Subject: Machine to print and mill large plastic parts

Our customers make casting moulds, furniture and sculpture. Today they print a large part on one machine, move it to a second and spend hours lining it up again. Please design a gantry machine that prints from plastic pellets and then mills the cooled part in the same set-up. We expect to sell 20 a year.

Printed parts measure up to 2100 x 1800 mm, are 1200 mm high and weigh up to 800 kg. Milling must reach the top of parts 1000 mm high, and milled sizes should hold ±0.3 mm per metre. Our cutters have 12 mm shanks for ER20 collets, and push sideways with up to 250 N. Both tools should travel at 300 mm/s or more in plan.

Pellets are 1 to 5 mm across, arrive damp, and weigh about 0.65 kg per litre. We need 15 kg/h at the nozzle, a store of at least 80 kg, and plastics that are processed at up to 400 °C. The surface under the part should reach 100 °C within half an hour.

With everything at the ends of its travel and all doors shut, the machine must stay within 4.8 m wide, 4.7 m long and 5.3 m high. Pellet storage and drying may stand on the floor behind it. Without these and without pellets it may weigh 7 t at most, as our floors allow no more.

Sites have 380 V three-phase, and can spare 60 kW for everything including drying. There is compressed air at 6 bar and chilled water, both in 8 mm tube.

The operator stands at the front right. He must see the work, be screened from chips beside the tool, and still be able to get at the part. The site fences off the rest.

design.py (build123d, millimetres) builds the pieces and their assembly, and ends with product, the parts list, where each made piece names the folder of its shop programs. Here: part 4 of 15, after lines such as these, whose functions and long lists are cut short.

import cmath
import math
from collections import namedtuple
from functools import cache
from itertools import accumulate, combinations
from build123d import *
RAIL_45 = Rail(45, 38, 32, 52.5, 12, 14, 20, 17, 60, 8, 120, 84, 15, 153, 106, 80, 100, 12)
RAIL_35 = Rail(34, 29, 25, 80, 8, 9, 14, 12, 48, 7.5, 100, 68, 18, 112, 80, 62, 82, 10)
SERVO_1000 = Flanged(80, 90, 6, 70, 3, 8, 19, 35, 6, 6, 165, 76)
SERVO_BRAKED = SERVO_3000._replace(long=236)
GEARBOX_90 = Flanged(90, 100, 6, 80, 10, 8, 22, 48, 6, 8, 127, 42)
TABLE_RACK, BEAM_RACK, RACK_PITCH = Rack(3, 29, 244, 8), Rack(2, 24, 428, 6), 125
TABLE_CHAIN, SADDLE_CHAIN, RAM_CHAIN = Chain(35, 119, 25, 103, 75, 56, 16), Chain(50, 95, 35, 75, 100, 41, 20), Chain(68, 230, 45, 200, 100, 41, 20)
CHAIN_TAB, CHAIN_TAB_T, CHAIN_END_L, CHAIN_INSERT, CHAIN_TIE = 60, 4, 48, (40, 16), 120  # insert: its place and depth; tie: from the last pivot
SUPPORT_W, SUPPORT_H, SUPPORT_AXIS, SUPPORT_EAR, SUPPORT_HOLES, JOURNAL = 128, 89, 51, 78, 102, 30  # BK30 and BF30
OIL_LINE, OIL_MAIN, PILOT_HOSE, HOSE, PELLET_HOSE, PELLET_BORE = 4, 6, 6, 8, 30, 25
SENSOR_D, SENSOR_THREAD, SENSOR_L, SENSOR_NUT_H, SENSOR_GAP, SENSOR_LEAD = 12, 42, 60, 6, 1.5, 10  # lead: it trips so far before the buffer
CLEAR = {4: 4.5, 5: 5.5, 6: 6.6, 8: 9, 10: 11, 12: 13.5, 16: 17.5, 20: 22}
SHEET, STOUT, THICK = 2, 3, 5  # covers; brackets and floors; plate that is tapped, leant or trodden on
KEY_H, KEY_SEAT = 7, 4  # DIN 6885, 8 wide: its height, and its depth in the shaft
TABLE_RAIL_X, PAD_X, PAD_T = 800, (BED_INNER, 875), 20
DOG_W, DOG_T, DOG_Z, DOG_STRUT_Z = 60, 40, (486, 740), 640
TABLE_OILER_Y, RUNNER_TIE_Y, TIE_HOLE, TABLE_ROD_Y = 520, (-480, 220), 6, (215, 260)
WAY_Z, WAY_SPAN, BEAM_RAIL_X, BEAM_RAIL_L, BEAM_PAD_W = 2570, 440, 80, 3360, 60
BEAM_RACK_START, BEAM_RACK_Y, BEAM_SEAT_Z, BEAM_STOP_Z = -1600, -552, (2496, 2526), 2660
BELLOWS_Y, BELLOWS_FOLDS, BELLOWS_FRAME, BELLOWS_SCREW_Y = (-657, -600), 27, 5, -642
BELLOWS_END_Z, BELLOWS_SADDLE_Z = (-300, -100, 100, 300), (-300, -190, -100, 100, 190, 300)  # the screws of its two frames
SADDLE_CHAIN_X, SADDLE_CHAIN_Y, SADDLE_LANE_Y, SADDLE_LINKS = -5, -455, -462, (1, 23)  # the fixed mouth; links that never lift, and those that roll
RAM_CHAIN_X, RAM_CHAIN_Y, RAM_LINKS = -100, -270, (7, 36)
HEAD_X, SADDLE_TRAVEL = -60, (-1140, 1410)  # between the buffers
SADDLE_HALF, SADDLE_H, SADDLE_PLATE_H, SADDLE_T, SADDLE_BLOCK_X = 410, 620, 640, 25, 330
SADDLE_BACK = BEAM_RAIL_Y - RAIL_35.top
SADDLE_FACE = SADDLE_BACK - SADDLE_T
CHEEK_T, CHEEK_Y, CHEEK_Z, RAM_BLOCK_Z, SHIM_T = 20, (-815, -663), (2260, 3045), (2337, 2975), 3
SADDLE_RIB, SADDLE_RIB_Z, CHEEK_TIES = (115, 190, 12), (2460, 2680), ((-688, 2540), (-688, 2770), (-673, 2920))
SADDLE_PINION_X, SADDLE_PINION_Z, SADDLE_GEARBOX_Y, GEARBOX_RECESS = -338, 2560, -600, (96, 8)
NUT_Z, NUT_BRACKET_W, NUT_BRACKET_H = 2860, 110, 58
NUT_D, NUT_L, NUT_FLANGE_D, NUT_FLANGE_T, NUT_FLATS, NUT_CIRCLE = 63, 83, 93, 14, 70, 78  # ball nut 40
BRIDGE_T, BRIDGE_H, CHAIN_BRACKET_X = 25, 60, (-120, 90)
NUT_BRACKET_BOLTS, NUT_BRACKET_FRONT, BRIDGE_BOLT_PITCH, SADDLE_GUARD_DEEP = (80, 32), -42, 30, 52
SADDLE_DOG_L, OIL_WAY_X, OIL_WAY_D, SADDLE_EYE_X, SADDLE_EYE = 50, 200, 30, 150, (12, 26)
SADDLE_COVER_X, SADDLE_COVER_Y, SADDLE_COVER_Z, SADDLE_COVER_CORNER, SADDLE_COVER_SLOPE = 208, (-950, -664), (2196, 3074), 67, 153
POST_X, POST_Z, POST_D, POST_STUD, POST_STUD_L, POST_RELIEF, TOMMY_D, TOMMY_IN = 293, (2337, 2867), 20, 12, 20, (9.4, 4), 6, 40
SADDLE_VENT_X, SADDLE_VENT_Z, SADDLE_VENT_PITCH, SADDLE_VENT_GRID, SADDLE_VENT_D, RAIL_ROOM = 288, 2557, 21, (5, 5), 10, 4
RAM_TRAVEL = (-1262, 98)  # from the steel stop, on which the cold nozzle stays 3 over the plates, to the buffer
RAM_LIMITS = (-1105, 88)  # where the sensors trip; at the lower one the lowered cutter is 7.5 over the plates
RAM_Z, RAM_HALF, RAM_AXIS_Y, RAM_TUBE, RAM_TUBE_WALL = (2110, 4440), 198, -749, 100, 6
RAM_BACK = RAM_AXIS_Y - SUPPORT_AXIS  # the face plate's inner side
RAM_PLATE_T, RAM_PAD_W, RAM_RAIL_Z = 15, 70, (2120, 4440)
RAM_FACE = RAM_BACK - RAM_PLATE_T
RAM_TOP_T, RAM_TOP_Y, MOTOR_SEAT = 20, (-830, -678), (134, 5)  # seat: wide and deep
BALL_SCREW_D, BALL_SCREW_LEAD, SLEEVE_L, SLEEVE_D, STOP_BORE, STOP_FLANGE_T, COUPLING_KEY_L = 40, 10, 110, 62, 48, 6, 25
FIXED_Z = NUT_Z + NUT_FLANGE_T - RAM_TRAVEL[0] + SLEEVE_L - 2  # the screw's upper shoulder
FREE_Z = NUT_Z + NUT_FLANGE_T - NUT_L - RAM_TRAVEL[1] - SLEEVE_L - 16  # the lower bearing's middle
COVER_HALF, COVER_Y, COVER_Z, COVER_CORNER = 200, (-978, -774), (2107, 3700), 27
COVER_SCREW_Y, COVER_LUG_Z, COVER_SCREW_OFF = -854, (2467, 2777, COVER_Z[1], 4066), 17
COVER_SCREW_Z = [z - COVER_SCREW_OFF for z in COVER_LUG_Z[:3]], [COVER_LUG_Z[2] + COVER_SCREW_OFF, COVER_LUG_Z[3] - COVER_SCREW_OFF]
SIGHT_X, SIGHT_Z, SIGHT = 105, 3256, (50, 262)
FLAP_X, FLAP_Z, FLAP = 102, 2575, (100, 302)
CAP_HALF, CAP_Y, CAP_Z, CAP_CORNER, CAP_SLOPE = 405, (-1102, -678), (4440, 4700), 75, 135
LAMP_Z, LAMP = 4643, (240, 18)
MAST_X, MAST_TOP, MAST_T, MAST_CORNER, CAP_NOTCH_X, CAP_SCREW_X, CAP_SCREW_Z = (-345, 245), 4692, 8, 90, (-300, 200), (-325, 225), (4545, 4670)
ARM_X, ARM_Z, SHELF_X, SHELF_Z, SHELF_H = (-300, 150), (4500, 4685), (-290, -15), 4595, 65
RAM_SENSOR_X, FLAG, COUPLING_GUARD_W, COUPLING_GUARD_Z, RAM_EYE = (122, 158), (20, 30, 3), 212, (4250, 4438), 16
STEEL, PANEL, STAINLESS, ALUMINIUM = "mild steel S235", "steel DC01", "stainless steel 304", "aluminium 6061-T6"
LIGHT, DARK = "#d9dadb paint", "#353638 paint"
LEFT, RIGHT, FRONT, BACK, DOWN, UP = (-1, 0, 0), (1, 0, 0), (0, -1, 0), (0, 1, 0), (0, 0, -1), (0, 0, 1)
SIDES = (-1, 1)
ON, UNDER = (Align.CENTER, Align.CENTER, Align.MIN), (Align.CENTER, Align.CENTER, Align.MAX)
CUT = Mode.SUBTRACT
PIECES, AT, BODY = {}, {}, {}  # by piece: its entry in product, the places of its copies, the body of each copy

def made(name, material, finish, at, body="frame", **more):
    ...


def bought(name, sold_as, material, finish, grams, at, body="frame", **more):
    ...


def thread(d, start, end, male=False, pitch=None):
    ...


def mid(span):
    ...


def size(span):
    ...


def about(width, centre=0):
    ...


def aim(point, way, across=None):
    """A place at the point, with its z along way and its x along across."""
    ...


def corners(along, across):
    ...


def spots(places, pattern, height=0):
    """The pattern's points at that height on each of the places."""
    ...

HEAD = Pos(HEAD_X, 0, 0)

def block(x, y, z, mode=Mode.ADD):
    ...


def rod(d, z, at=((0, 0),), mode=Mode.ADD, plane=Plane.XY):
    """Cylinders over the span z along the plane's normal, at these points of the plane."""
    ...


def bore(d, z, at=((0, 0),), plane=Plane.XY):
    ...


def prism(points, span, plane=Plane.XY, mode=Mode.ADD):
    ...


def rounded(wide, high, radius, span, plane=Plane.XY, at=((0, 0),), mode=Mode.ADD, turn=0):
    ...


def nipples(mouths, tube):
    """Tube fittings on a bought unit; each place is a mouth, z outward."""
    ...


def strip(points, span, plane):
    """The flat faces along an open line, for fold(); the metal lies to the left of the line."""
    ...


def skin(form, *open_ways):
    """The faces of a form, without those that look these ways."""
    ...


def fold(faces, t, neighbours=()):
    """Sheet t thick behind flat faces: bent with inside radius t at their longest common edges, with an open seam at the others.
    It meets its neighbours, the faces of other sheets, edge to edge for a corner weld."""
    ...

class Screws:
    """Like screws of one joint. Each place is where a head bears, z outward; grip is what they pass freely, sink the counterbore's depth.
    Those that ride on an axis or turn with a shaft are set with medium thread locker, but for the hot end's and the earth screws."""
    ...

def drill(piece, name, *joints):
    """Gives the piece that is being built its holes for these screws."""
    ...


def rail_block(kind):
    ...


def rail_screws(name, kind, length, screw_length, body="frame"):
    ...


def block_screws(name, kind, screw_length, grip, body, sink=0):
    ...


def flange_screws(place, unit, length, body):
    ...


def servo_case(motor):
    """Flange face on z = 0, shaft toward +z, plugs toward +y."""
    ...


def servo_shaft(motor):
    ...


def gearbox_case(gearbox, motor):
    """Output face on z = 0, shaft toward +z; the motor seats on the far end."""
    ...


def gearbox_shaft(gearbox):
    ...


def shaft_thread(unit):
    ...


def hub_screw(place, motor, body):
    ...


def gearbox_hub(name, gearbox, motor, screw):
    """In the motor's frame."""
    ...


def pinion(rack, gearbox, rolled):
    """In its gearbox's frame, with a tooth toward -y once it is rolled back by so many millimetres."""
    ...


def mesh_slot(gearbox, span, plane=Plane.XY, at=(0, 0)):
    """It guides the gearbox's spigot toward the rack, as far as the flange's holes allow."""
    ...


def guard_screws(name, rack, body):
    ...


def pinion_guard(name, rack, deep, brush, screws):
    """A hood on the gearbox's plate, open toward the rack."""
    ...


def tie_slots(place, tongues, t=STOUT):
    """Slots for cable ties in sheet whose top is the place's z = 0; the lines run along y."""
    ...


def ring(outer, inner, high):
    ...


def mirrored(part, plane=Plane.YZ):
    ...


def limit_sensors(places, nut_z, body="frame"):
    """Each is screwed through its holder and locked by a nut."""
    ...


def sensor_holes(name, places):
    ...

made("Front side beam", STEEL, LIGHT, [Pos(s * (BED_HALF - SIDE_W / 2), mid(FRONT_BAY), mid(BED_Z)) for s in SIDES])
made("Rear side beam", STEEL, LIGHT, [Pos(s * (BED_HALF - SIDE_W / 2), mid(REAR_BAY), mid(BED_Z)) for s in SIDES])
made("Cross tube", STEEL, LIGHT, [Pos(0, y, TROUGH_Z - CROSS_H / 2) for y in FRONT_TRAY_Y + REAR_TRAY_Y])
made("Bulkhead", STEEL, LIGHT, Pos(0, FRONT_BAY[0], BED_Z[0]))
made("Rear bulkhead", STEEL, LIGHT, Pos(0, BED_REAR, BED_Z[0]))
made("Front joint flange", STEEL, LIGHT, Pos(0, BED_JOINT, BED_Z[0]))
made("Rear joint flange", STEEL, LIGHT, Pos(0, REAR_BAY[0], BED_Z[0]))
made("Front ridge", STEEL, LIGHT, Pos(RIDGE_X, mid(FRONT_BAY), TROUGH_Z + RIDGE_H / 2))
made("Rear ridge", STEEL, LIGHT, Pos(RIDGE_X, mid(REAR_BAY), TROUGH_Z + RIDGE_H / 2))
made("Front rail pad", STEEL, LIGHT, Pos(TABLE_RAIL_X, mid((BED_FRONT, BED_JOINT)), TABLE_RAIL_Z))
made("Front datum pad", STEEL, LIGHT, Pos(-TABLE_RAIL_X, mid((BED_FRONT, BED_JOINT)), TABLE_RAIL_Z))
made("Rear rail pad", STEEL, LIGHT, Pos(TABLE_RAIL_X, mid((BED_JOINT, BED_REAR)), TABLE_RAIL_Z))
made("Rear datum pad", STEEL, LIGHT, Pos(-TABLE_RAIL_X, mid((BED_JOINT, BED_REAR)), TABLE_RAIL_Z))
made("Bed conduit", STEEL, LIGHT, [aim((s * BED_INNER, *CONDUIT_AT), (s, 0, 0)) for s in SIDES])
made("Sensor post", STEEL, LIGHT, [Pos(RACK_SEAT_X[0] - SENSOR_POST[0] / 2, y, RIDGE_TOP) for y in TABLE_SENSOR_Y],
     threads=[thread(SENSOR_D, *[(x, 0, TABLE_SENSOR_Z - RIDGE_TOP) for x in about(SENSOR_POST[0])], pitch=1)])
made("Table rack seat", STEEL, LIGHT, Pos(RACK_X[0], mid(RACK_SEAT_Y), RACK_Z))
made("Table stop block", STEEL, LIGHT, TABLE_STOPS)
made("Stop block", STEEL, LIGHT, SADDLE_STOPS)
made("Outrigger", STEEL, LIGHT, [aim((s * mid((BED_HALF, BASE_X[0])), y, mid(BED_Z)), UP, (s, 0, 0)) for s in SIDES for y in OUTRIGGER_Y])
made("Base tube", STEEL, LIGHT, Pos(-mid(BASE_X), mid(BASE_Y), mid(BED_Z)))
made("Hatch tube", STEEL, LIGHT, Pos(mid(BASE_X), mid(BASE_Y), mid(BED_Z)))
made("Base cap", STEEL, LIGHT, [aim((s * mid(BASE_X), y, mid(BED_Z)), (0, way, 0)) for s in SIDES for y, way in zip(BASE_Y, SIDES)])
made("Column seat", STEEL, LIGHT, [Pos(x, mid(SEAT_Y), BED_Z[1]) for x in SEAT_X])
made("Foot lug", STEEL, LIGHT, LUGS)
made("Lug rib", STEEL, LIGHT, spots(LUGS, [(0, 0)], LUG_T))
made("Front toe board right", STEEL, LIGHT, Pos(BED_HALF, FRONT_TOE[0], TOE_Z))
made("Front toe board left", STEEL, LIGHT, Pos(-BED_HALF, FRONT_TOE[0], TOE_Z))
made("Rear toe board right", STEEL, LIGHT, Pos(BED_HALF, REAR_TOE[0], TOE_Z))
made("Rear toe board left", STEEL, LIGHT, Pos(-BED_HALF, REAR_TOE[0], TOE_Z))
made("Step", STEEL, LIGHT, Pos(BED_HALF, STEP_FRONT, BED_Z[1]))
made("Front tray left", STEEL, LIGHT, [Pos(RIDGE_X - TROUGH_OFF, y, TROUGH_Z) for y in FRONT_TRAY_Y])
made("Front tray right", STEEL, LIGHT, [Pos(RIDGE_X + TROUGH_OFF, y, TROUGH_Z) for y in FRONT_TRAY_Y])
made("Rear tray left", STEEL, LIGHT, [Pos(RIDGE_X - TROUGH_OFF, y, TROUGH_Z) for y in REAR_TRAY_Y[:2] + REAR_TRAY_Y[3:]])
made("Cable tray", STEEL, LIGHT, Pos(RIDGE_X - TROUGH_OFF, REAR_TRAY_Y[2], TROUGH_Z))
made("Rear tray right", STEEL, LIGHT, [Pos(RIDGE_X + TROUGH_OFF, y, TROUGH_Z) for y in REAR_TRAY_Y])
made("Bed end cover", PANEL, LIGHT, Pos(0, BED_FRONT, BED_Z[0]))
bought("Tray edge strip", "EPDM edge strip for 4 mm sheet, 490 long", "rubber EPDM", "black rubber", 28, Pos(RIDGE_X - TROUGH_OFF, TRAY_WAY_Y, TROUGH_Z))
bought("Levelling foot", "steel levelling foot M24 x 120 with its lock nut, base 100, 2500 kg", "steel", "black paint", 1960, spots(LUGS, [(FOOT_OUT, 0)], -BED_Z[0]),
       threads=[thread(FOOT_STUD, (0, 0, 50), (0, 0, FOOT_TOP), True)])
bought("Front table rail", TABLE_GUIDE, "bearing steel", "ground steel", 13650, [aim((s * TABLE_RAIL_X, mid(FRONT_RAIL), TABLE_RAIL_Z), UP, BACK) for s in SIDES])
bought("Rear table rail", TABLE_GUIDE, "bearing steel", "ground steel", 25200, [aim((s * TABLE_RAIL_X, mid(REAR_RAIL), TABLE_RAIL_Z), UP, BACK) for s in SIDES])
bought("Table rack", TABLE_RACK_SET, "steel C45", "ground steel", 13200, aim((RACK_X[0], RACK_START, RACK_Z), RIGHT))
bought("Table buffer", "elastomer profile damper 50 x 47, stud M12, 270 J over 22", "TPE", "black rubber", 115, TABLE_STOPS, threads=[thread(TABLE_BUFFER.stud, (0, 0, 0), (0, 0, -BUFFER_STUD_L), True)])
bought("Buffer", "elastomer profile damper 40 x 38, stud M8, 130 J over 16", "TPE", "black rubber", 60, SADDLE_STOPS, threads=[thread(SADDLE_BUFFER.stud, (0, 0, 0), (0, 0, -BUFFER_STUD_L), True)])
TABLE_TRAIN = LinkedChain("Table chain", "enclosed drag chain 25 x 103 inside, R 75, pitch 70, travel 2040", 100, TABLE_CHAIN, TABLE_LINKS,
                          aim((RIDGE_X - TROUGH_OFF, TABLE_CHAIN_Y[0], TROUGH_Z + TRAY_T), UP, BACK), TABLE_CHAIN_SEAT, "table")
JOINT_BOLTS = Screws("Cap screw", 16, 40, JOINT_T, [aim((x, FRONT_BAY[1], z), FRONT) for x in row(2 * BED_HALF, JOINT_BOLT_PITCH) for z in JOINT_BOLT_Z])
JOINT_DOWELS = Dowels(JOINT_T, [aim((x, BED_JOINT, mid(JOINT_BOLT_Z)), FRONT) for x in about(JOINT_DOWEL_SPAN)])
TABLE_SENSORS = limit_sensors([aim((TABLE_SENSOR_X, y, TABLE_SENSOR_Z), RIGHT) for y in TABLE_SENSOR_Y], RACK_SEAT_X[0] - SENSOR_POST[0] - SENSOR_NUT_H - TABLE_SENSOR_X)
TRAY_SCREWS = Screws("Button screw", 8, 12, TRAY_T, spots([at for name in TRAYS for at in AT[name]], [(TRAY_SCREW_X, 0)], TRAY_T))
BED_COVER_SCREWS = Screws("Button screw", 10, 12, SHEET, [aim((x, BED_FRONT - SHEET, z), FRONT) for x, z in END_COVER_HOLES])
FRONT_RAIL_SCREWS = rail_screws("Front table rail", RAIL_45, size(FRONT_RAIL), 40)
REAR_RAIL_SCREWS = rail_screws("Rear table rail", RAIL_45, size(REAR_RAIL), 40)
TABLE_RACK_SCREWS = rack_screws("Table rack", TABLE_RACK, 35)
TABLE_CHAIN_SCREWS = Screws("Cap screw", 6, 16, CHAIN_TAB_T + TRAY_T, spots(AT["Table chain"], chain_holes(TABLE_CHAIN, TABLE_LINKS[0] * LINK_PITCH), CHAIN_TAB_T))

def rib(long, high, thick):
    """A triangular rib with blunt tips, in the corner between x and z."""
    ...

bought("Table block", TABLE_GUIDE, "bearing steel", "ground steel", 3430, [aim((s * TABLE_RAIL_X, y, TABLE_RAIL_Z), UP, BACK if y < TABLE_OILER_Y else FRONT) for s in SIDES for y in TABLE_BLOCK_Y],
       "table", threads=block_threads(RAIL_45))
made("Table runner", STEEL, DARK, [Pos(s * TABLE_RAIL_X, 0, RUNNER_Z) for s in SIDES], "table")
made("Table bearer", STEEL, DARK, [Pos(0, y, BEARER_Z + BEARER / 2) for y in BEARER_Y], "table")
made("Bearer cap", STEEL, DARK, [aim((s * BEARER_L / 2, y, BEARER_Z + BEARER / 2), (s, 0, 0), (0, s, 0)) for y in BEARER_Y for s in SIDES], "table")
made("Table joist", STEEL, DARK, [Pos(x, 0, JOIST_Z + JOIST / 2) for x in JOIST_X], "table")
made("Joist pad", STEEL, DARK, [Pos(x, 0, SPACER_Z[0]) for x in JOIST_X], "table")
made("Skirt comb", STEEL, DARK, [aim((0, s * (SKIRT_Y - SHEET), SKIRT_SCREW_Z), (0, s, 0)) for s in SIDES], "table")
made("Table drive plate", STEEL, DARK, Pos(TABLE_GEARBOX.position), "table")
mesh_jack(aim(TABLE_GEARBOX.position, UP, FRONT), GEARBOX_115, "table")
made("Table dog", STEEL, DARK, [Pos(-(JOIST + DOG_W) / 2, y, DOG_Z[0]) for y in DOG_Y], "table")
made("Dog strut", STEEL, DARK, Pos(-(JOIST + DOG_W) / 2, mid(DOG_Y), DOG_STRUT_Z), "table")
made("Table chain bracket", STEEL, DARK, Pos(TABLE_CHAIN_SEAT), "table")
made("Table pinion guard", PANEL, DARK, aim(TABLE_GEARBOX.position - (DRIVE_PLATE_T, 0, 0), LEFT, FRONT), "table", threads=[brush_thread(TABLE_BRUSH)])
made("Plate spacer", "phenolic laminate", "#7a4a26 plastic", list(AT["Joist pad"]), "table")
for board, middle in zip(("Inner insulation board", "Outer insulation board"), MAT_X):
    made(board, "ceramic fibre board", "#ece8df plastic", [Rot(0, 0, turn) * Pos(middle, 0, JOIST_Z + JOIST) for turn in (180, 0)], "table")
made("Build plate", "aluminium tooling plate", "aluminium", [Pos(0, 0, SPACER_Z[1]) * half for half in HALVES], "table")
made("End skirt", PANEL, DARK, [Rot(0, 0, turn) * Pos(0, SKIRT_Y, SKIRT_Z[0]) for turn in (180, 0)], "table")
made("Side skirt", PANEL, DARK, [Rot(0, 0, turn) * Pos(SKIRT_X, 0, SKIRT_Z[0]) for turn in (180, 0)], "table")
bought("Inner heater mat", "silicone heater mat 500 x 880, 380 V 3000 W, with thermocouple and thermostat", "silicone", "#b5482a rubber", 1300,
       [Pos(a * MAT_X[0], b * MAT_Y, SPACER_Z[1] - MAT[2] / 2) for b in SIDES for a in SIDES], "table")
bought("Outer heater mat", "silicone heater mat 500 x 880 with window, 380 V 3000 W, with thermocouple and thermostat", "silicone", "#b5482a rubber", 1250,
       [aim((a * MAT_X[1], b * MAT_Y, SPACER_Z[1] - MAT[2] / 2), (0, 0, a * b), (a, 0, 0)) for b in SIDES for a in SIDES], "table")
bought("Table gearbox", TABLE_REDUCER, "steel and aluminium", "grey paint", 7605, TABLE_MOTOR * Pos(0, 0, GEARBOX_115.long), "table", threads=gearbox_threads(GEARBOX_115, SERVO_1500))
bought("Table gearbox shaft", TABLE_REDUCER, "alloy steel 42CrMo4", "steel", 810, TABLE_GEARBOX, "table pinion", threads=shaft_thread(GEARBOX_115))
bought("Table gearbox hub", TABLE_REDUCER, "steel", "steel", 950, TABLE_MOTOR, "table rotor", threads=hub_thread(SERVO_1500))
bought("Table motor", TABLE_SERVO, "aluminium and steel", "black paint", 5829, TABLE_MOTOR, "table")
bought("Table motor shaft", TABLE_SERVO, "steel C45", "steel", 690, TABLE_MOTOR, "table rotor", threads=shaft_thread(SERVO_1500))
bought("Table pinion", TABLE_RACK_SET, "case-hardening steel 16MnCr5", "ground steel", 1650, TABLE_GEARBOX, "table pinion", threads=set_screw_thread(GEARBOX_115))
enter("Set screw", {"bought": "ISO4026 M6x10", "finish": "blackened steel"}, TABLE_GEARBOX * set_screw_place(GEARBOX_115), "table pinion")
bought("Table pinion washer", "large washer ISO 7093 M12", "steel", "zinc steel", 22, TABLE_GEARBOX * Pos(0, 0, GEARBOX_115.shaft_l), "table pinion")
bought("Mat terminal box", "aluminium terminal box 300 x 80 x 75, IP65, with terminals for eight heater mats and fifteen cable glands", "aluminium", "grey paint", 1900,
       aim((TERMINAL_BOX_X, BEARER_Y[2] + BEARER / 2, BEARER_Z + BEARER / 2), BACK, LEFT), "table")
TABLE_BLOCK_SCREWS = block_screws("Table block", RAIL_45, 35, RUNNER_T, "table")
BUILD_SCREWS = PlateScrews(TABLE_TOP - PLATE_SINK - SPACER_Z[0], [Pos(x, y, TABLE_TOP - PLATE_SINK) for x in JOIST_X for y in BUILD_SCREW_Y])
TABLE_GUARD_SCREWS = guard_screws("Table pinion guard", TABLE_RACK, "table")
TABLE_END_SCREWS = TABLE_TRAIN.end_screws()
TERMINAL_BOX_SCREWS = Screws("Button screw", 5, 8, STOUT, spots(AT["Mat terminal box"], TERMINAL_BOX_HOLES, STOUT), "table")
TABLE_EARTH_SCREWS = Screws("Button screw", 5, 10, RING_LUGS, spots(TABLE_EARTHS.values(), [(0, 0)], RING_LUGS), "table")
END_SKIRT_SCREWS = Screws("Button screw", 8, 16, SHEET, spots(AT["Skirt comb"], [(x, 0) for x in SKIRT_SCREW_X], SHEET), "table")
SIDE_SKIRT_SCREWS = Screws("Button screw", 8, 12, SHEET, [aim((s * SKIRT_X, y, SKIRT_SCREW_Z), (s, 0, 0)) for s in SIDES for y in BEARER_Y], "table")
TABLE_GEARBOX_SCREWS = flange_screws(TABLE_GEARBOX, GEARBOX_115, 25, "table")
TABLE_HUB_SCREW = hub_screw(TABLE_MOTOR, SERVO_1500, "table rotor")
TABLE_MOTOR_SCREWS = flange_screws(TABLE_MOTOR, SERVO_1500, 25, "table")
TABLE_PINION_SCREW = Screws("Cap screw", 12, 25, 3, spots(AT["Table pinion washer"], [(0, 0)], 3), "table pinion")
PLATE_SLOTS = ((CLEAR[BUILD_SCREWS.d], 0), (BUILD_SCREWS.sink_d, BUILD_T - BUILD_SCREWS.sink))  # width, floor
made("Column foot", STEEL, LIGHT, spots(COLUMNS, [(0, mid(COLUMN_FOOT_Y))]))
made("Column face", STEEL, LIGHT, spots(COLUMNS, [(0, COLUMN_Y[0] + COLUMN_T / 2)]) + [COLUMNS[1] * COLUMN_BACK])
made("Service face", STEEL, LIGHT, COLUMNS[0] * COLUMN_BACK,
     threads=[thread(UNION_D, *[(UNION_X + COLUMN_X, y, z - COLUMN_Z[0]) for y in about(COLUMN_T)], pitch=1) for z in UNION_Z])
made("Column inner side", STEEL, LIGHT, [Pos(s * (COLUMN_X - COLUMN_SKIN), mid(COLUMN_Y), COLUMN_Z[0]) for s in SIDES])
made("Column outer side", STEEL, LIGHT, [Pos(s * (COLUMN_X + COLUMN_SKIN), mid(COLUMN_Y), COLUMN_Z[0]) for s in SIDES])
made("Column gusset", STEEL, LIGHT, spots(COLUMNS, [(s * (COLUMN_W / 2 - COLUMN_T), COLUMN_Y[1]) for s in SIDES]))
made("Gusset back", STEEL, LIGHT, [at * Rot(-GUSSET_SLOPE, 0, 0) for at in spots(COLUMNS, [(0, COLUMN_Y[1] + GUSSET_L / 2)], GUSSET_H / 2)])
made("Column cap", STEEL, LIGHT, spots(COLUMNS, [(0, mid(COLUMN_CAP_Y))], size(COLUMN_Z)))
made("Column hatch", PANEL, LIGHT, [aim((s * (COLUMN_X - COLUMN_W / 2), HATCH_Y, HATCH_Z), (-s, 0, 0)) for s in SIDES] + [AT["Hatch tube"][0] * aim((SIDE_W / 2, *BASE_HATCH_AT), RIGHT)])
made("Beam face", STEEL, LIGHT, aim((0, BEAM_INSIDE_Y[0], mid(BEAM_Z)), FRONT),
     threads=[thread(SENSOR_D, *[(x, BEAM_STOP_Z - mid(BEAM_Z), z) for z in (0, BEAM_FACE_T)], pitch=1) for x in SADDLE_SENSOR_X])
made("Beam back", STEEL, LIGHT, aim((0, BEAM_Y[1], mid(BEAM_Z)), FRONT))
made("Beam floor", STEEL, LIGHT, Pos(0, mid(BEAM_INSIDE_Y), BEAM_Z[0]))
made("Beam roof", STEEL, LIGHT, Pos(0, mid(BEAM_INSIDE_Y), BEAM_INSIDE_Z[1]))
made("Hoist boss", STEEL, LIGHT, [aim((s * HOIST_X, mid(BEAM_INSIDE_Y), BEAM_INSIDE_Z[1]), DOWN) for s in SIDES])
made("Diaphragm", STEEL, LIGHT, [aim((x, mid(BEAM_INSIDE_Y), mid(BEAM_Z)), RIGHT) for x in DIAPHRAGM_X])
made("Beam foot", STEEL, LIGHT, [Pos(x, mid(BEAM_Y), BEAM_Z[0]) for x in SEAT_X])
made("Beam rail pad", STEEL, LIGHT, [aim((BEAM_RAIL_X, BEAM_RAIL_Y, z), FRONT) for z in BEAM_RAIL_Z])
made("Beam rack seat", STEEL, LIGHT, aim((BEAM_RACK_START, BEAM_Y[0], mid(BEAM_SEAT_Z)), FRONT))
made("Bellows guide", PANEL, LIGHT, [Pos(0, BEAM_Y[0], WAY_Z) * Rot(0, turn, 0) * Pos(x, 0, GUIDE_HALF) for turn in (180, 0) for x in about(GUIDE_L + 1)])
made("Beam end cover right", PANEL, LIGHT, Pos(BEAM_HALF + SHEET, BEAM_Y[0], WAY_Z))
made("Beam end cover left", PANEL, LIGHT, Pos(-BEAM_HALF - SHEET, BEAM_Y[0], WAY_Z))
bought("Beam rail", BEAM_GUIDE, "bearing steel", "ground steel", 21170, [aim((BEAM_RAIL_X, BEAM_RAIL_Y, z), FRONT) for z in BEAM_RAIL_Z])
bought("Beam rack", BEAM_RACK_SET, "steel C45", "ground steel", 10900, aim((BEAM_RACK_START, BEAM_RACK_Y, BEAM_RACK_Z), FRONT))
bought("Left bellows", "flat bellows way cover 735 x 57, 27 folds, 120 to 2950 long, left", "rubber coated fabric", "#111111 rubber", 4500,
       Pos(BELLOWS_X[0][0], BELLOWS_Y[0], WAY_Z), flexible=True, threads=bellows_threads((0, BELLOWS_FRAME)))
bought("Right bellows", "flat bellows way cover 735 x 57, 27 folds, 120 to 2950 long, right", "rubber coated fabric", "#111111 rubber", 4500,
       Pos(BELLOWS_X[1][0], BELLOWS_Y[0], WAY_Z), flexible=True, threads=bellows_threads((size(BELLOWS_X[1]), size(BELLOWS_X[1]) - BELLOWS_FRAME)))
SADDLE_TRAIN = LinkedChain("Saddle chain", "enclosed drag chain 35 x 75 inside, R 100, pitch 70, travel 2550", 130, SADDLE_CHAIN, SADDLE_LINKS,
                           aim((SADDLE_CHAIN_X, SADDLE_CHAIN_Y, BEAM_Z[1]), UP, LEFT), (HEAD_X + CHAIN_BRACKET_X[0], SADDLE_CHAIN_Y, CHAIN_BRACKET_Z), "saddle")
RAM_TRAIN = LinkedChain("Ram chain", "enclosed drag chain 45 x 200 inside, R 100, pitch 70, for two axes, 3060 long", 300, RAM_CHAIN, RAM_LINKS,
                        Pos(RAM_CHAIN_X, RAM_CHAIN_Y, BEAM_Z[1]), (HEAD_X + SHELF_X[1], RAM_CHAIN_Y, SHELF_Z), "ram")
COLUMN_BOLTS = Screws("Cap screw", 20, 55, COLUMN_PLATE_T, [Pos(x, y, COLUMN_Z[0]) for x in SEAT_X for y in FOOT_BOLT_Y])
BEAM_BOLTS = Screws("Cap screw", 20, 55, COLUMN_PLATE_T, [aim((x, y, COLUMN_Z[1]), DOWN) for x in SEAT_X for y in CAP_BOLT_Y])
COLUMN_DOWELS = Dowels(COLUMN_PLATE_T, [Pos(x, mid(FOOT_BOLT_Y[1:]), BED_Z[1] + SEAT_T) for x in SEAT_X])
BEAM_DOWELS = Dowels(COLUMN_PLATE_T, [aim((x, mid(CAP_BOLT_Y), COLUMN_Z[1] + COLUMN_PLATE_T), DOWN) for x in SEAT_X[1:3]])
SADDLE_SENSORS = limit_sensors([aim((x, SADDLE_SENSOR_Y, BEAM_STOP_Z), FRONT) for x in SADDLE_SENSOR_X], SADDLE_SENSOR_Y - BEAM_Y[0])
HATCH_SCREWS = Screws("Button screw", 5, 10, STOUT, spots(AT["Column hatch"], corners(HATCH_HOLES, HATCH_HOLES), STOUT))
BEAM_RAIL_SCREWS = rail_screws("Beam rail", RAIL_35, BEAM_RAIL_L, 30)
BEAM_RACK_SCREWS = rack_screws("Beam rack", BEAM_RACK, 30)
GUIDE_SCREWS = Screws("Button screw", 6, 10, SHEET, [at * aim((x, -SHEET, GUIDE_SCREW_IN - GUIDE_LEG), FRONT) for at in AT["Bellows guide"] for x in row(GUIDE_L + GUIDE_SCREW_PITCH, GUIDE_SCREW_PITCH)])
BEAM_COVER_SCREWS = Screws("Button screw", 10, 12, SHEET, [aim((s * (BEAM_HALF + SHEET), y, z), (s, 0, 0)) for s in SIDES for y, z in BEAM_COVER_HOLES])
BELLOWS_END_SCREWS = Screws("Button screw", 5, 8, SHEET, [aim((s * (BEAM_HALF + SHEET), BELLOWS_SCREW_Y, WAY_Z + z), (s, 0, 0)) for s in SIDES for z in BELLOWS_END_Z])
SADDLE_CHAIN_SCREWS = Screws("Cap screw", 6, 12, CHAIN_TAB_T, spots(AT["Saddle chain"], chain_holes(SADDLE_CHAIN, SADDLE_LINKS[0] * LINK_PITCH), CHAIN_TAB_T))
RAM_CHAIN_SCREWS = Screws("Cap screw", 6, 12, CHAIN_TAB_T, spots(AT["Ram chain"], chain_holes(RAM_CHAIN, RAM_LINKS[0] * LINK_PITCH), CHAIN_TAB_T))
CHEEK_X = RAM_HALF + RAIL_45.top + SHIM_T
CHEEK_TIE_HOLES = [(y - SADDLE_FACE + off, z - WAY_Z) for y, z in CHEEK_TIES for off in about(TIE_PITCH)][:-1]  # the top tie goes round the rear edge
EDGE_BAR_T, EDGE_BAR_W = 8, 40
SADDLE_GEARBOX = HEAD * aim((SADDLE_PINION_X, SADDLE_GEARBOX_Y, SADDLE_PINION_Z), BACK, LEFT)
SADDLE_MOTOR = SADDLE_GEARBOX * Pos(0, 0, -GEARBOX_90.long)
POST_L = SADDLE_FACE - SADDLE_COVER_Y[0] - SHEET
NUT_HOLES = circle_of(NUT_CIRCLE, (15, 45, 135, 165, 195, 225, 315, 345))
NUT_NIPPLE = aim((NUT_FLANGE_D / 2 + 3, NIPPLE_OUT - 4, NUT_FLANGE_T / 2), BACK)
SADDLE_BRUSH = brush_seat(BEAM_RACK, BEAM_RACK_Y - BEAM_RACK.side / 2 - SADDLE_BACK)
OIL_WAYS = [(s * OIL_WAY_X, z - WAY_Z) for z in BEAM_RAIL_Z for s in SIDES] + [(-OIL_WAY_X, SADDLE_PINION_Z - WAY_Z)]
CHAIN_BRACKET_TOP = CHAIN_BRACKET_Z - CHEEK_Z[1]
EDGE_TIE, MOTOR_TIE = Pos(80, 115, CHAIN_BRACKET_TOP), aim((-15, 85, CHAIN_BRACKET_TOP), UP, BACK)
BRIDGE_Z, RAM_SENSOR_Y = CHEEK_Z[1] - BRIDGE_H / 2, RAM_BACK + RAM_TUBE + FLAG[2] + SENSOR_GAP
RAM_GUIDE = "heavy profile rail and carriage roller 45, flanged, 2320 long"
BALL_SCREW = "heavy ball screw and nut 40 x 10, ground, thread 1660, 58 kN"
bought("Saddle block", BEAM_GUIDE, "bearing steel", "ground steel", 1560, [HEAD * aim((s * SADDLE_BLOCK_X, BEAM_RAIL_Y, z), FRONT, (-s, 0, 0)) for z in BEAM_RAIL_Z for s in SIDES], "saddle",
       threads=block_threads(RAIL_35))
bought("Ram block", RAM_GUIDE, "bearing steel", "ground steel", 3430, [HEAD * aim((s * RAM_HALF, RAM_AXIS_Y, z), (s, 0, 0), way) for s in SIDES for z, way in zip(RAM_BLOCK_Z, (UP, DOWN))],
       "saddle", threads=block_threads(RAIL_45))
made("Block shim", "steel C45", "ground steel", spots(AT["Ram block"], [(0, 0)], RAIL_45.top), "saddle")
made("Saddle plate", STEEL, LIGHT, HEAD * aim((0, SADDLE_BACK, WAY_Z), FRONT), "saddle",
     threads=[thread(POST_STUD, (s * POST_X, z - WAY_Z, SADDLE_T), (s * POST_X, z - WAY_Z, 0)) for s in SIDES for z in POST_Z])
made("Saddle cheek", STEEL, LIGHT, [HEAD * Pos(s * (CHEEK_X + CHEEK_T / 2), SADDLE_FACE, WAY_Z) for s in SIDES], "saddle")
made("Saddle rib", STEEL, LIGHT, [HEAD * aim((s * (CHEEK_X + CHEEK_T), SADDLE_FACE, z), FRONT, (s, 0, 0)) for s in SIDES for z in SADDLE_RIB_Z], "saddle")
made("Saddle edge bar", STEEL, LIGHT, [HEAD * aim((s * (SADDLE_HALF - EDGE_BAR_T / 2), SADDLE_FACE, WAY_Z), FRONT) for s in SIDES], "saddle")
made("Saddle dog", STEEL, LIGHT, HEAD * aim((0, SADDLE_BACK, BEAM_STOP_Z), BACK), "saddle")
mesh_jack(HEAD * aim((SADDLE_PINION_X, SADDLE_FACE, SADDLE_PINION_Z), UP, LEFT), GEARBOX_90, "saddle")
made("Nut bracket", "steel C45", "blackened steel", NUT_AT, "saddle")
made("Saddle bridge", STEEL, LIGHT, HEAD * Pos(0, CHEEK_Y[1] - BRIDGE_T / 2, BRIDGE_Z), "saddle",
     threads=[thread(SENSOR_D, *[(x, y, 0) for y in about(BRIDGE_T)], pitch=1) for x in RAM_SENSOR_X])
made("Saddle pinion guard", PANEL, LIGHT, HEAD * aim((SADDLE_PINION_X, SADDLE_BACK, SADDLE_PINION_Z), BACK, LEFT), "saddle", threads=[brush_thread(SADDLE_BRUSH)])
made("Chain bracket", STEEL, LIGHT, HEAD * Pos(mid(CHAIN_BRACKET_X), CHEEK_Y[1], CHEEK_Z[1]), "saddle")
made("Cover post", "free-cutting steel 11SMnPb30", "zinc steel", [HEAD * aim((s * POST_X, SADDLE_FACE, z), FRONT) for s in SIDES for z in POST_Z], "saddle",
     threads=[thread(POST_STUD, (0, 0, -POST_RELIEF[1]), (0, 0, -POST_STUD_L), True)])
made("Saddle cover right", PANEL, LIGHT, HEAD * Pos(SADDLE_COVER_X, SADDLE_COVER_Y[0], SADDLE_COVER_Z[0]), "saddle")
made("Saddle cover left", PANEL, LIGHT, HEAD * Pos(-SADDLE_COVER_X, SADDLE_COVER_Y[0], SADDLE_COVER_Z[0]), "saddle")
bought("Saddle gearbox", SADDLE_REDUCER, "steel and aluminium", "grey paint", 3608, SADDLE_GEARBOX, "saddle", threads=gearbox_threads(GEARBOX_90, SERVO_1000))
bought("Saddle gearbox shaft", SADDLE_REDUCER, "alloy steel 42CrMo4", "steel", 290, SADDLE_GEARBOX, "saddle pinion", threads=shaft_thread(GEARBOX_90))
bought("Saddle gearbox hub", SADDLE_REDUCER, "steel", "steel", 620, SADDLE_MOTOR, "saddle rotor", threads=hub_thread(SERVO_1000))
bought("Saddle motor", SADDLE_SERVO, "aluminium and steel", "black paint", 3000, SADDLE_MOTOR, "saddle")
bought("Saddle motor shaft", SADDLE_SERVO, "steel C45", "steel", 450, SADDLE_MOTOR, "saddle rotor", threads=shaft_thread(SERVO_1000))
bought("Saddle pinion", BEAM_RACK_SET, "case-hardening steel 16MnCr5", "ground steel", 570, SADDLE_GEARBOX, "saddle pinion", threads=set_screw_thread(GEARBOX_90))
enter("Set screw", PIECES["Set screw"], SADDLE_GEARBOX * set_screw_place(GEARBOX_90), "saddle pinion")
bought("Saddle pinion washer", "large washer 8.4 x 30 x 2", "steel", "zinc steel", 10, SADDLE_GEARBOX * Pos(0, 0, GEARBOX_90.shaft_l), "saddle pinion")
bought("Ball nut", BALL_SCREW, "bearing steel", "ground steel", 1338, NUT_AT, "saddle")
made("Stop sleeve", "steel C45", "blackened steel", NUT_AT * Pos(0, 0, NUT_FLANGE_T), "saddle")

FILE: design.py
SADDLE_BLOCK_SCREWS = block_screws("Saddle block", RAIL_35, 30, SADDLE_T - 11, "saddle", sink=11)
RAM_BLOCK_SCREWS = block_screws("Ram block", RAIL_45, 40, CHEEK_T + SHIM_T, "saddle")
NUT_BRACKET_SCREWS = Screws("Cap screw", 12, 35, SADDLE_T - 13, spots([HEAD * aim((0, SADDLE_BACK, NUT_Z - NUT_BRACKET_H / 2), BACK)], corners(*NUT_BRACKET_BOLTS), -13), "saddle", sink=13)
NUT_SCREWS = Screws("Cap screw", 8, 35, NUT_FLANGE_T + STOP_FLANGE_T, spots(AT["Stop sleeve"], NUT_HOLES, STOP_FLANGE_T), "saddle")
BRIDGE_SCREWS = Screws("Cap screw", 8, 35, CHEEK_T, [AT["Saddle bridge"][0] * aim((s * (CHEEK_X + CHEEK_T), 0, z), (s, 0, 0)) for s in SIDES for z in about(BRIDGE_BOLT_PITCH)], "saddle")
SADDLE_COVER_SCREWS = Screws("Button screw", 10, 16, SHEET, spots(AT["Cover post"], [(0, 0)], POST_L + SHEET), "saddle")
BELLOWS_SADDLE_SCREWS = Screws("Button screw", 5, 10, BELLOWS_FRAME,
                               [HEAD * aim((s * (SADDLE_HALF + BELLOWS_FRAME), BELLOWS_SCREW_Y, WAY_Z + z), (s, 0, 0)) for s in SIDES for z in BELLOWS_SADDLE_Z], "saddle")
SADDLE_GEARBOX_SCREWS = flange_screws(SADDLE_GEARBOX, GEARBOX_90, 20, "saddle")
SADDLE_HUB_SCREW = hub_screw(SADDLE_MOTOR, SERVO_1000, "saddle rotor")
SADDLE_MOTOR_SCREWS = flange_screws(SADDLE_MOTOR, SERVO_1000, 16, "saddle")
SADDLE_PINION_SCREW = Screws("Cap screw", 8, 16, 2, spots(AT["Saddle pinion washer"], [(0, 0)], 2), "saddle pinion")
SADDLE_GUARD_SCREWS = guard_screws("Saddle pinion guard", BEAM_RACK, "saddle")
SADDLE_END_SCREWS = SADDLE_TRAIN.end_screws()
RAM_SENSORS = limit_sensors([HEAD * aim((x, RAM_SENSOR_Y, BRIDGE_Z), FRONT) for x in RAM_SENSOR_X], RAM_SENSOR_Y - CHEEK_Y[1] - SENSOR_NUT_H, "saddle")


def make_saddle_block():
    return rail_block(RAIL_35)


def make_ram_block():
    return rail_block(RAIL_45)


def make_block_shim():
    """Ground at assembly to the gap that is measured between block and cheek, within 0.01."""
    with BuildPart() as shim:
        rounded(RAIL_45.steel, RAIL_45.flange_w, 3, (0, SHIM_T))
        drill(shim, "Block shim", RAM_BLOCK_SCREWS)
    return shim.part


def make_saddle_plate():  # flange block 35 table and planetary square 90 mount
    gearbox = [(SADDLE_PINION_X, SADDLE_PINION_Z - WAY_Z)]
    with BuildPart() as plate:
        Box(2 * SADDLE_HALF, SADDLE_PLATE_H, SADDLE_T, align=ON)
        rounded(GEARBOX_RECESS[0], *GEARBOX_RECESS, (SADDLE_BACK - SADDLE_GEARBOX_Y, SADDLE_T), at=gearbox, mode=CUT)
        mesh_slot(GEARBOX_90, (0, SADDLE_T), at=gearbox[0])
        bore(POST_STUD, (0, SADDLE_T), [(s * POST_X, z - WAY_Z) for s in SIDES for z in POST_Z])
        bore(OIL_WAY_D, (0, SADDLE_T), OIL_WAYS)
        bore(SADDLE_EYE[0], (-SADDLE_PLATE_H / 2, SADDLE_EYE[1] - SADDLE_PLATE_H / 2), [(s * SADDLE_EYE_X, SADDLE_T / 2) for s in SIDES], Plane.XZ)  # for eye bolts
        drill(plate, "Saddle plate", SADDLE_BLOCK_SCREWS, NUT_BRACKET_SCREWS, SADDLE_GEARBOX_SCREWS, SADDLE_GUARD_SCREWS, SADDLE_OILER_SCREWS)
    return plate.part


def make_saddle_cheek():  # flange block 45 table
    front, back = (y - SADDLE_FACE for y in CHEEK_Y)
    with BuildPart() as cheek:
        block(about(CHEEK_T), (front, back), [z - WAY_Z for z in CHEEK_Z])
        block(about(CHEEK_T), (back, 0), about(SADDLE_H))
        bore(TIE_HOLE, about(CHEEK_T), CHEEK_TIE_HOLES, Plane.YZ)
        drill(cheek, "Saddle cheek", RAM_BLOCK_SCREWS, BRIDGE_SCREWS)
    return cheek.part


def make_saddle_rib():
    return rib(*SADDLE_RIB)


def make_saddle_edge_bar():
    with BuildPart() as bar:
        Box(EDGE_BAR_T, SADDLE_H + 40, EDGE_BAR_W, align=ON)
        drill(bar, "Saddle edge bar", BELLOWS_SADDLE_SCREWS)
    return bar.part


def make_saddle_dog():
    with BuildPart() as dog:
        Box(DOG_W, DOG_T, SADDLE_DOG_L, align=ON)
    return dog.part


def make_nut_bracket():  # nut housing 40
    with BuildPart() as bracket:
        block(about(NUT_BRACKET_W), (NUT_BRACKET_FRONT, SADDLE_FACE - RAM_AXIS_Y), (-NUT_BRACKET_H, 0))
        Hole(NUT_D / 2)
        drill(bracket, "Nut bracket", NUT_SCREWS, NUT_BRACKET_SCREWS)
    return bracket.part


def make_stop_sleeve():
    """The fixed support lands on it before the nozzle can touch the plates; it is faced to length at assembly. The ram rests on it for work on motor or coupling."""
    with BuildPart() as sleeve:
        rod(NUT_FLANGE_D, (0, STOP_FLANGE_T))
        rod(SLEEVE_D, (0, SLEEVE_L))
        Hole(STOP_BORE / 2)
        drill(sleeve, "Stop sleeve", NUT_SCREWS)
    return sleeve.part


def make_saddle_bridge():
    with BuildPart() as bridge:
        Box(2 * CHEEK_X, BRIDGE_T, BRIDGE_H)
        sensor_holes("Saddle bridge", RAM_SENSORS)
        drill(bridge, "Saddle bridge", BRIDGE_SCREWS)
    return bridge.part


def make_chain_bracket():
    reach = SADDLE_CHAIN_Y + SADDLE_CHAIN.wide / 2 + 1.5 - CHEEK_Y[1]
    with BuildPart() as bracket:
        fold(strip([(reach, CHAIN_BRACKET_TOP), (0, CHAIN_BRACKET_TOP), (0, 10 - BRIDGE_H)], about(size(CHAIN_BRACKET_X)), Plane.YZ), STOUT)
        for place in (EDGE_TIE, MOTOR_TIE):
            tie_slots(place, 1)
        drill(bracket, "Chain bracket", SADDLE_END_SCREWS)
    return bracket.part


def make_saddle_pinion_guard():
    return pinion_guard("Saddle pinion guard", BEAM_RACK, SADDLE_GUARD_DEEP, SADDLE_BRUSH, SADDLE_GUARD_SCREWS)


def make_cover_post():
    neck, long = POST_RELIEF
    with BuildPart() as post:
        rod(POST_D, (0, POST_L))
        rod(neck, (-long, 0))
        rod(POST_STUD, (-POST_STUD_L, -long))
        chamfer(post.edges().sort_by(Axis.Z)[0], 1.2)
        chamfer(post.edges().sort_by(Axis.Z)[-1], 0.5)
        bore(TOMMY_D, about(POST_D), [(0, POST_L - TOMMY_IN)], Plane.XZ)  # for the bar that tightens it
        drill(post, "Cover post", SADDLE_COVER_SCREWS)
    return post.part


def make_saddle_cover_right():
    wide, deep, high = SADDLE_HALF - SADDLE_COVER_X, size(SADDLE_COVER_Y), size(SADDLE_COVER_Z)
    with BuildPart() as form:
        prism([(0, 0), (wide - SADDLE_COVER_CORNER, 0), (wide, SADDLE_COVER_CORNER), (wide, deep), (0, deep)], (0, high))
        split(bisect_by=Plane((wide, 0, high - SADDLE_COVER_SLOPE), z_dir=(1, 0, 1)), keep=Keep.BOTTOM)
    with BuildPart() as cover:
        fold(skin(form, LEFT, BACK, DOWN), SHEET)
        block((0, RAM_HALF + RAIL_45.high + RAIL_ROOM - SADDLE_COVER_X), (RAM_AXIS_Y - RAIL_45.wide / 2 - RAIL_ROOM - SADDLE_COVER_Y[0], deep), (high - SHEET, high), CUT)  # the ram's rail passes here
        drill(cover, "Saddle cover right", SADDLE_COVER_SCREWS)
    return cover.part


def make_saddle_cover_left():
    with BuildPart() as cover:
        add(mirrored(make_saddle_cover_right()))
        with BuildSketch(Plane.XZ):
            with Locations((SADDLE_COVER_X - SADDLE_VENT_X, SADDLE_VENT_Z - SADDLE_COVER_Z[0])):
                with GridLocations(SADDLE_VENT_PITCH, SADDLE_VENT_PITCH, *SADDLE_VENT_GRID):
                    Circle(SADDLE_VENT_D / 2)  # the motor's vent
        extrude(amount=-SHEET, mode=CUT)
    return cover.part


def make_saddle_gearbox():
    return gearbox_case(GEARBOX_90, SERVO_1000)


def make_saddle_gearbox_shaft():
    return gearbox_shaft(GEARBOX_90)


def make_saddle_gearbox_hub():
    return gearbox_hub("Saddle gearbox hub", GEARBOX_90, SERVO_1000, SADDLE_HUB_SCREW)


def make_saddle_motor():
    return servo_case(SERVO_1000)


def make_saddle_motor_shaft():
    return servo_shaft(SERVO_1000)


def make_saddle_pinion():
    return pinion(BEAM_RACK, GEARBOX_90, HEAD_X + SADDLE_PINION_X - BEAM_RACK_START)

def make_saddle_pinion_washer():
    return ring(30, 8.4, 2)


def make_ball_nut():  # ball nut 40
    with BuildPart() as nut:
        rod(NUT_FLANGE_D, (0, NUT_FLANGE_T))
        block(about(NUT_FLANGE_D), about(NUT_FLATS), (0, NUT_FLANGE_T), Mode.INTERSECT)
        rod(NUT_D - 0.04, (NUT_FLANGE_T - NUT_L, 0))
        Hole(BALL_SCREW_D / 2 + 0.05)
        bore(CLEAR[8], (0, NUT_FLANGE_T), NUT_HOLES)
        nipples([NUT_NIPPLE], OIL_LINE)
    return nut.part


# ---------------------------------------------------------------- Ram: two tubes behind a face plate, the ball screw between them
RAM_AXIS = HEAD * Pos(0, RAM_AXIS_Y, 0)
FIXED_SUPPORT, FREE_SUPPORT = RAM_AXIS * aim((0, 0, FIXED_Z), DOWN, LEFT), RAM_AXIS * Pos(0, 0, FREE_Z)
FIXED_L, FIXED_ROWS, LOCK_NUT_H, COUPLING_L, COUPLING_HUB, DRIVE_END = 63, (-36, -13), 20, 83, 31, 25
RAM_MOTOR_Z, CREEP_FLAG_L = RAM_Z[1] + RAM_TOP_T - MOTOR_SEAT[1], RAM_LIMITS[0] - RAM_TRAVEL[0] + FLAG[1]
RAM_MOTOR = RAM_AXIS * aim((0, 0, RAM_MOTOR_Z), DOWN, BACK)
COUPLING_Z = RAM_MOTOR_Z - SERVO_BRAKED.shaft_l + COUPLING_HUB - COUPLING_L
COUPLING_SEAT, COUPLING_SLIT = 10, 22
COUPLING_CLAMPS = [aim((-22.5, COUPLING_SEAT, z), BACK) for z in (COUPLING_SLIT / 2, COUPLING_L - COUPLING_SLIT / 2)]
COVER_LUG, RAM_TUBE_X = (10, 55, 64), RAM_HALF - PAD_T - RAM_TUBE / 2
SHELF_TIES = aim((-CHAIN_TIE, 0, 0), UP, BACK)
ARM_END, CAP_WAY = RAM_CHAIN_Y - RAM_CHAIN.wide / 2 - 4, (size(ARM_X) - 30, size(ARM_Z) - 40, 15)
RAM_SERVO = "AC servo motor 130 flange, 3 kW, 2000 rpm, brake"
BK30, BF30 = "fixed screw support BK30, block 128 x 89, axis 51 high", "free screw support BF30, block 128 x 89, axis 51 high"

made("Ram plate", STEEL, DARK, HEAD * aim((0, RAM_BACK, mid(RAM_Z)), FRONT), "ram")
made("Ram tube", STEEL, DARK, [HEAD * Pos(s * RAM_TUBE_X, RAM_BACK + RAM_TUBE / 2, mid(RAM_Z)) for s in SIDES], "ram")
made("Ram rail pad", STEEL, DARK, [HEAD * aim((s * RAM_HALF, RAM_AXIS_Y, mid(RAM_RAIL_Z)), (s, 0, 0), (0, 0, s)) for s in SIDES], "ram")
made("Ram top plate", STEEL, DARK, RAM_AXIS * Pos(0, 0, RAM_Z[1]), "ram")
made("Cover lug", STEEL, DARK, [HEAD * Pos(s * (RAM_HALF - COVER_LUG[0] / 2), RAM_FACE - COVER_LUG[1] / 2, z) for s in SIDES for z in COVER_LUG_Z], "ram")
made("Lower ram cover", PANEL, DARK, HEAD * Pos(0, COVER_Y[0], COVER_Z[0]), "ram")
made("Upper ram cover", PANEL, DARK, HEAD * Pos(0, COVER_Y[0], COVER_Z[1]), "ram")
made("Cover wing right", PANEL, DARK, AT["Upper ram cover"][0], "ram")
made("Cover wing left", PANEL, DARK, AT["Upper ram cover"][0], "ram")
made("Sight pane", "PC", "#e4e6e8 plastic", HEAD * aim((SIGHT_X, COVER_Y[0] + SHEET, SIGHT_Z), FRONT), "ram")
made("Service flap", PANEL, DARK, HEAD * aim((FLAP_X, COVER_Y[0] + SHEET, FLAP_Z), FRONT), "ram")
made("Flap frame", STEEL, DARK, HEAD * aim((FLAP_X, COVER_Y[0] + SHEET, FLAP_Z), FRONT), "ram")
made("Cap hood", PANEL, DARK, HEAD * Pos(0, CAP_Y[0], CAP_Z[0]), "ram")
made("Cap cheek right", PANEL, DARK, HEAD * Pos(0, CAP_Y[0], CAP_Z[0]), "ram")
made("Cap cheek left", PANEL, DARK, HEAD * Pos(0, CAP_Y[0], CAP_Z[0]), "ram")
made("Chain mast", STEEL, DARK, HEAD * aim((0, CAP_Y[1] + MAST_T, RAM_Z[1]), FRONT), "ram")
made("Chain arm", PANEL, DARK, HEAD * Pos(mid(ARM_X), CAP_Y[1] + MAST_T, ARM_Z[0]), "ram")
made("Chain shelf", PANEL, DARK, HEAD * Pos(SHELF_X[1], RAM_CHAIN_Y, SHELF_Z), "ram")
made("Creep flag", STEEL, DARK, HEAD * aim((RAM_SENSOR_X[0], RAM_BACK + RAM_TUBE, BRIDGE_Z - RAM_LIMITS[0] + CREEP_FLAG_L / 2), BACK), "ram")
made("Ram flag", STEEL, DARK, HEAD * aim((RAM_SENSOR_X[1], RAM_BACK + RAM_TUBE, BRIDGE_Z - RAM_LIMITS[1] - FLAG[1] / 2), BACK), "ram")
made("Coupling guard", PANEL, DARK, HEAD * aim((0, RAM_BACK + RAM_TUBE, mid(COUPLING_GUARD_Z)), BACK), "ram")
bought("Status lamp", "LED status bar 240 x 18, 24 V 3 W", "PC", "#35e02a plastic", 90, HEAD * aim((0, CAP_Y[0] + STOUT, LAMP_Z), FRONT), "ram")
bought("Cap edge strip", "EPDM edge strip for 8 mm plate, 1105 long", "rubber EPDM", "black rubber", 75, HEAD * aim((mid(ARM_X), CAP_Y[1] + MAST_T, mid(ARM_Z)), FRONT), "ram")
bought("Ram rail", RAM_GUIDE, "bearing steel", "ground steel", 23200, list(AT["Ram rail pad"]), "ram")
bought("Fixed support", BK30, "steel C45", "blackened steel", 2871, FIXED_SUPPORT, "ram")
bought("Fixed support rings", BK30, "bearing steel", "ground steel", 346, FIXED_SUPPORT, "ram screw")
bought("Free support", BF30, "steel C45", "blackened steel", 1823, FREE_SUPPORT, "ram")
bought("Free support bearing", BF30, "bearing steel", "ground steel", 203, FREE_SUPPORT, "ram screw")
bought("Ball screw", BALL_SCREW, "bearing steel", "ground steel", 15600, RAM_AXIS * Pos(0, 0, FIXED_Z), "ram screw",
       threads=[thread(JOURNAL, (0, 0, FIXED_L - 3), (0, 0, FIXED_L + LOCK_NUT_H + 2), True, 1.5)])
bought("Screw lock nut", "precision lock nut M30 x 1.5, 48 x 20, radial screws", "alloy steel", "blackened steel", 160, RAM_AXIS * Pos(0, 0, FIXED_Z + FIXED_L), "ram screw",
       threads=[thread(JOURNAL, (0, 0, 0), (0, 0, LOCK_NUT_H), pitch=1.5)])
bought("Buffer sleeve", "polyurethane buffer sleeve 62 x 46 x 110", "rubber PU", "#c8902c rubber", 180, RAM_AXIS * Pos(0, 0, FREE_Z + 16), "ram")
bought("Coupling key", "parallel key DIN 6885 A 8 x 7 x 25", "steel C45", "steel", 10, RAM_AXIS * aim((DRIVE_END / 2 - KEY_SEAT, 0, COUPLING_Z + COUPLING_HUB / 2), RIGHT, UP), "ram screw")
bought("Coupling", "backlash-free jaw coupling 160 N m, 66 x 83, keyed clamp hubs 24 and 25", "aluminium and polyurethane", "aluminium", 610, RAM_AXIS * Pos(0, 0, COUPLING_Z), "ram screw",
       threads=[thread(8, *[(at * Pos(0, 0, -COUPLING_SEAT - deep)).position for deep in (0.5, 16)]) for at in COUPLING_CLAMPS])
bought("Ram motor", RAM_SERVO, "aluminium and steel", "black paint", 11484, RAM_MOTOR * Rot(0, 0, 90), "ram")
bought("Ram motor shaft", RAM_SERVO, "steel C45", "steel", 1200, RAM_MOTOR, "ram screw", threads=shaft_thread(SERVO_BRAKED))

RAM_RAIL_SCREWS = rail_screws("Ram rail", RAIL_45, size(RAM_RAIL_Z), 40, "ram")
SUPPORT_SCREWS = Screws("Cap screw", 12, 90, SUPPORT_EAR,
                        [HEAD * aim((x, RAM_BACK + SUPPORT_EAR, z), BACK) for x in about(SUPPORT_HOLES) for z in (FREE_Z, *[FIXED_Z - k for k in FIXED_ROWS])], "ram")
RAM_MOTOR_SCREWS = flange_screws(RAM_MOTOR, SERVO_BRAKED, 25, "ram")
COUPLING_SCREWS = Screws("Cap screw", 8, 25, COUPLING_SEAT, [AT["Coupling"][0] * at for at in COUPLING_CLAMPS], "ram screw", sink=20)
LOWER_COVER_SCREWS, UPPER_COVER_SCREWS = (Screws("Button screw", 6, 10, SHEET, [HEAD * aim((s * COVER_HALF, COVER_SCREW_Y, z), (s, 0, 0)) for s in SIDES for z in heights], "ram")
                                          for heights in COVER_SCREW_Z)
FLAP_SCREWS = Screws("Button screw", 5, 8, SHEET, spots(AT["Service flap"], [(0, z) for z in about(FLAP[1] - 20)], SHEET), "ram")
CAP_SCREWS = Screws("Button screw", 6, 12, MAST_T, [HEAD * aim((x, CAP_Y[1] + MAST_T, z), BACK) for x in CAP_SCREW_X for z in CAP_SCREW_Z], "ram")
RAM_END_SCREWS = RAM_TRAIN.end_screws()
COUPLING_GUARD_SCREWS = Screws("Button screw", 6, 10, SHEET, spots(AT["Coupling guard"], [(x, 0) for x in about(COUPLING_GUARD_W - 22)], SHEET), "ram")


def make_ram_plate():
    with BuildPart() as plate:
        Box(2 * RAM_HALF - 2, size(RAM_Z), RAM_PLATE_T, align=ON)
        drill(plate, "Ram plate", SUPPORT_SCREWS, FEED_SCREWS, RECEIVER_SCREWS, SLIDE_RAIL_SCREWS, CYLINDER_BRACKET_SCREWS, AIR_VALVE_SCREWS, HEAD_BOX_SCREWS)
    return plate.part
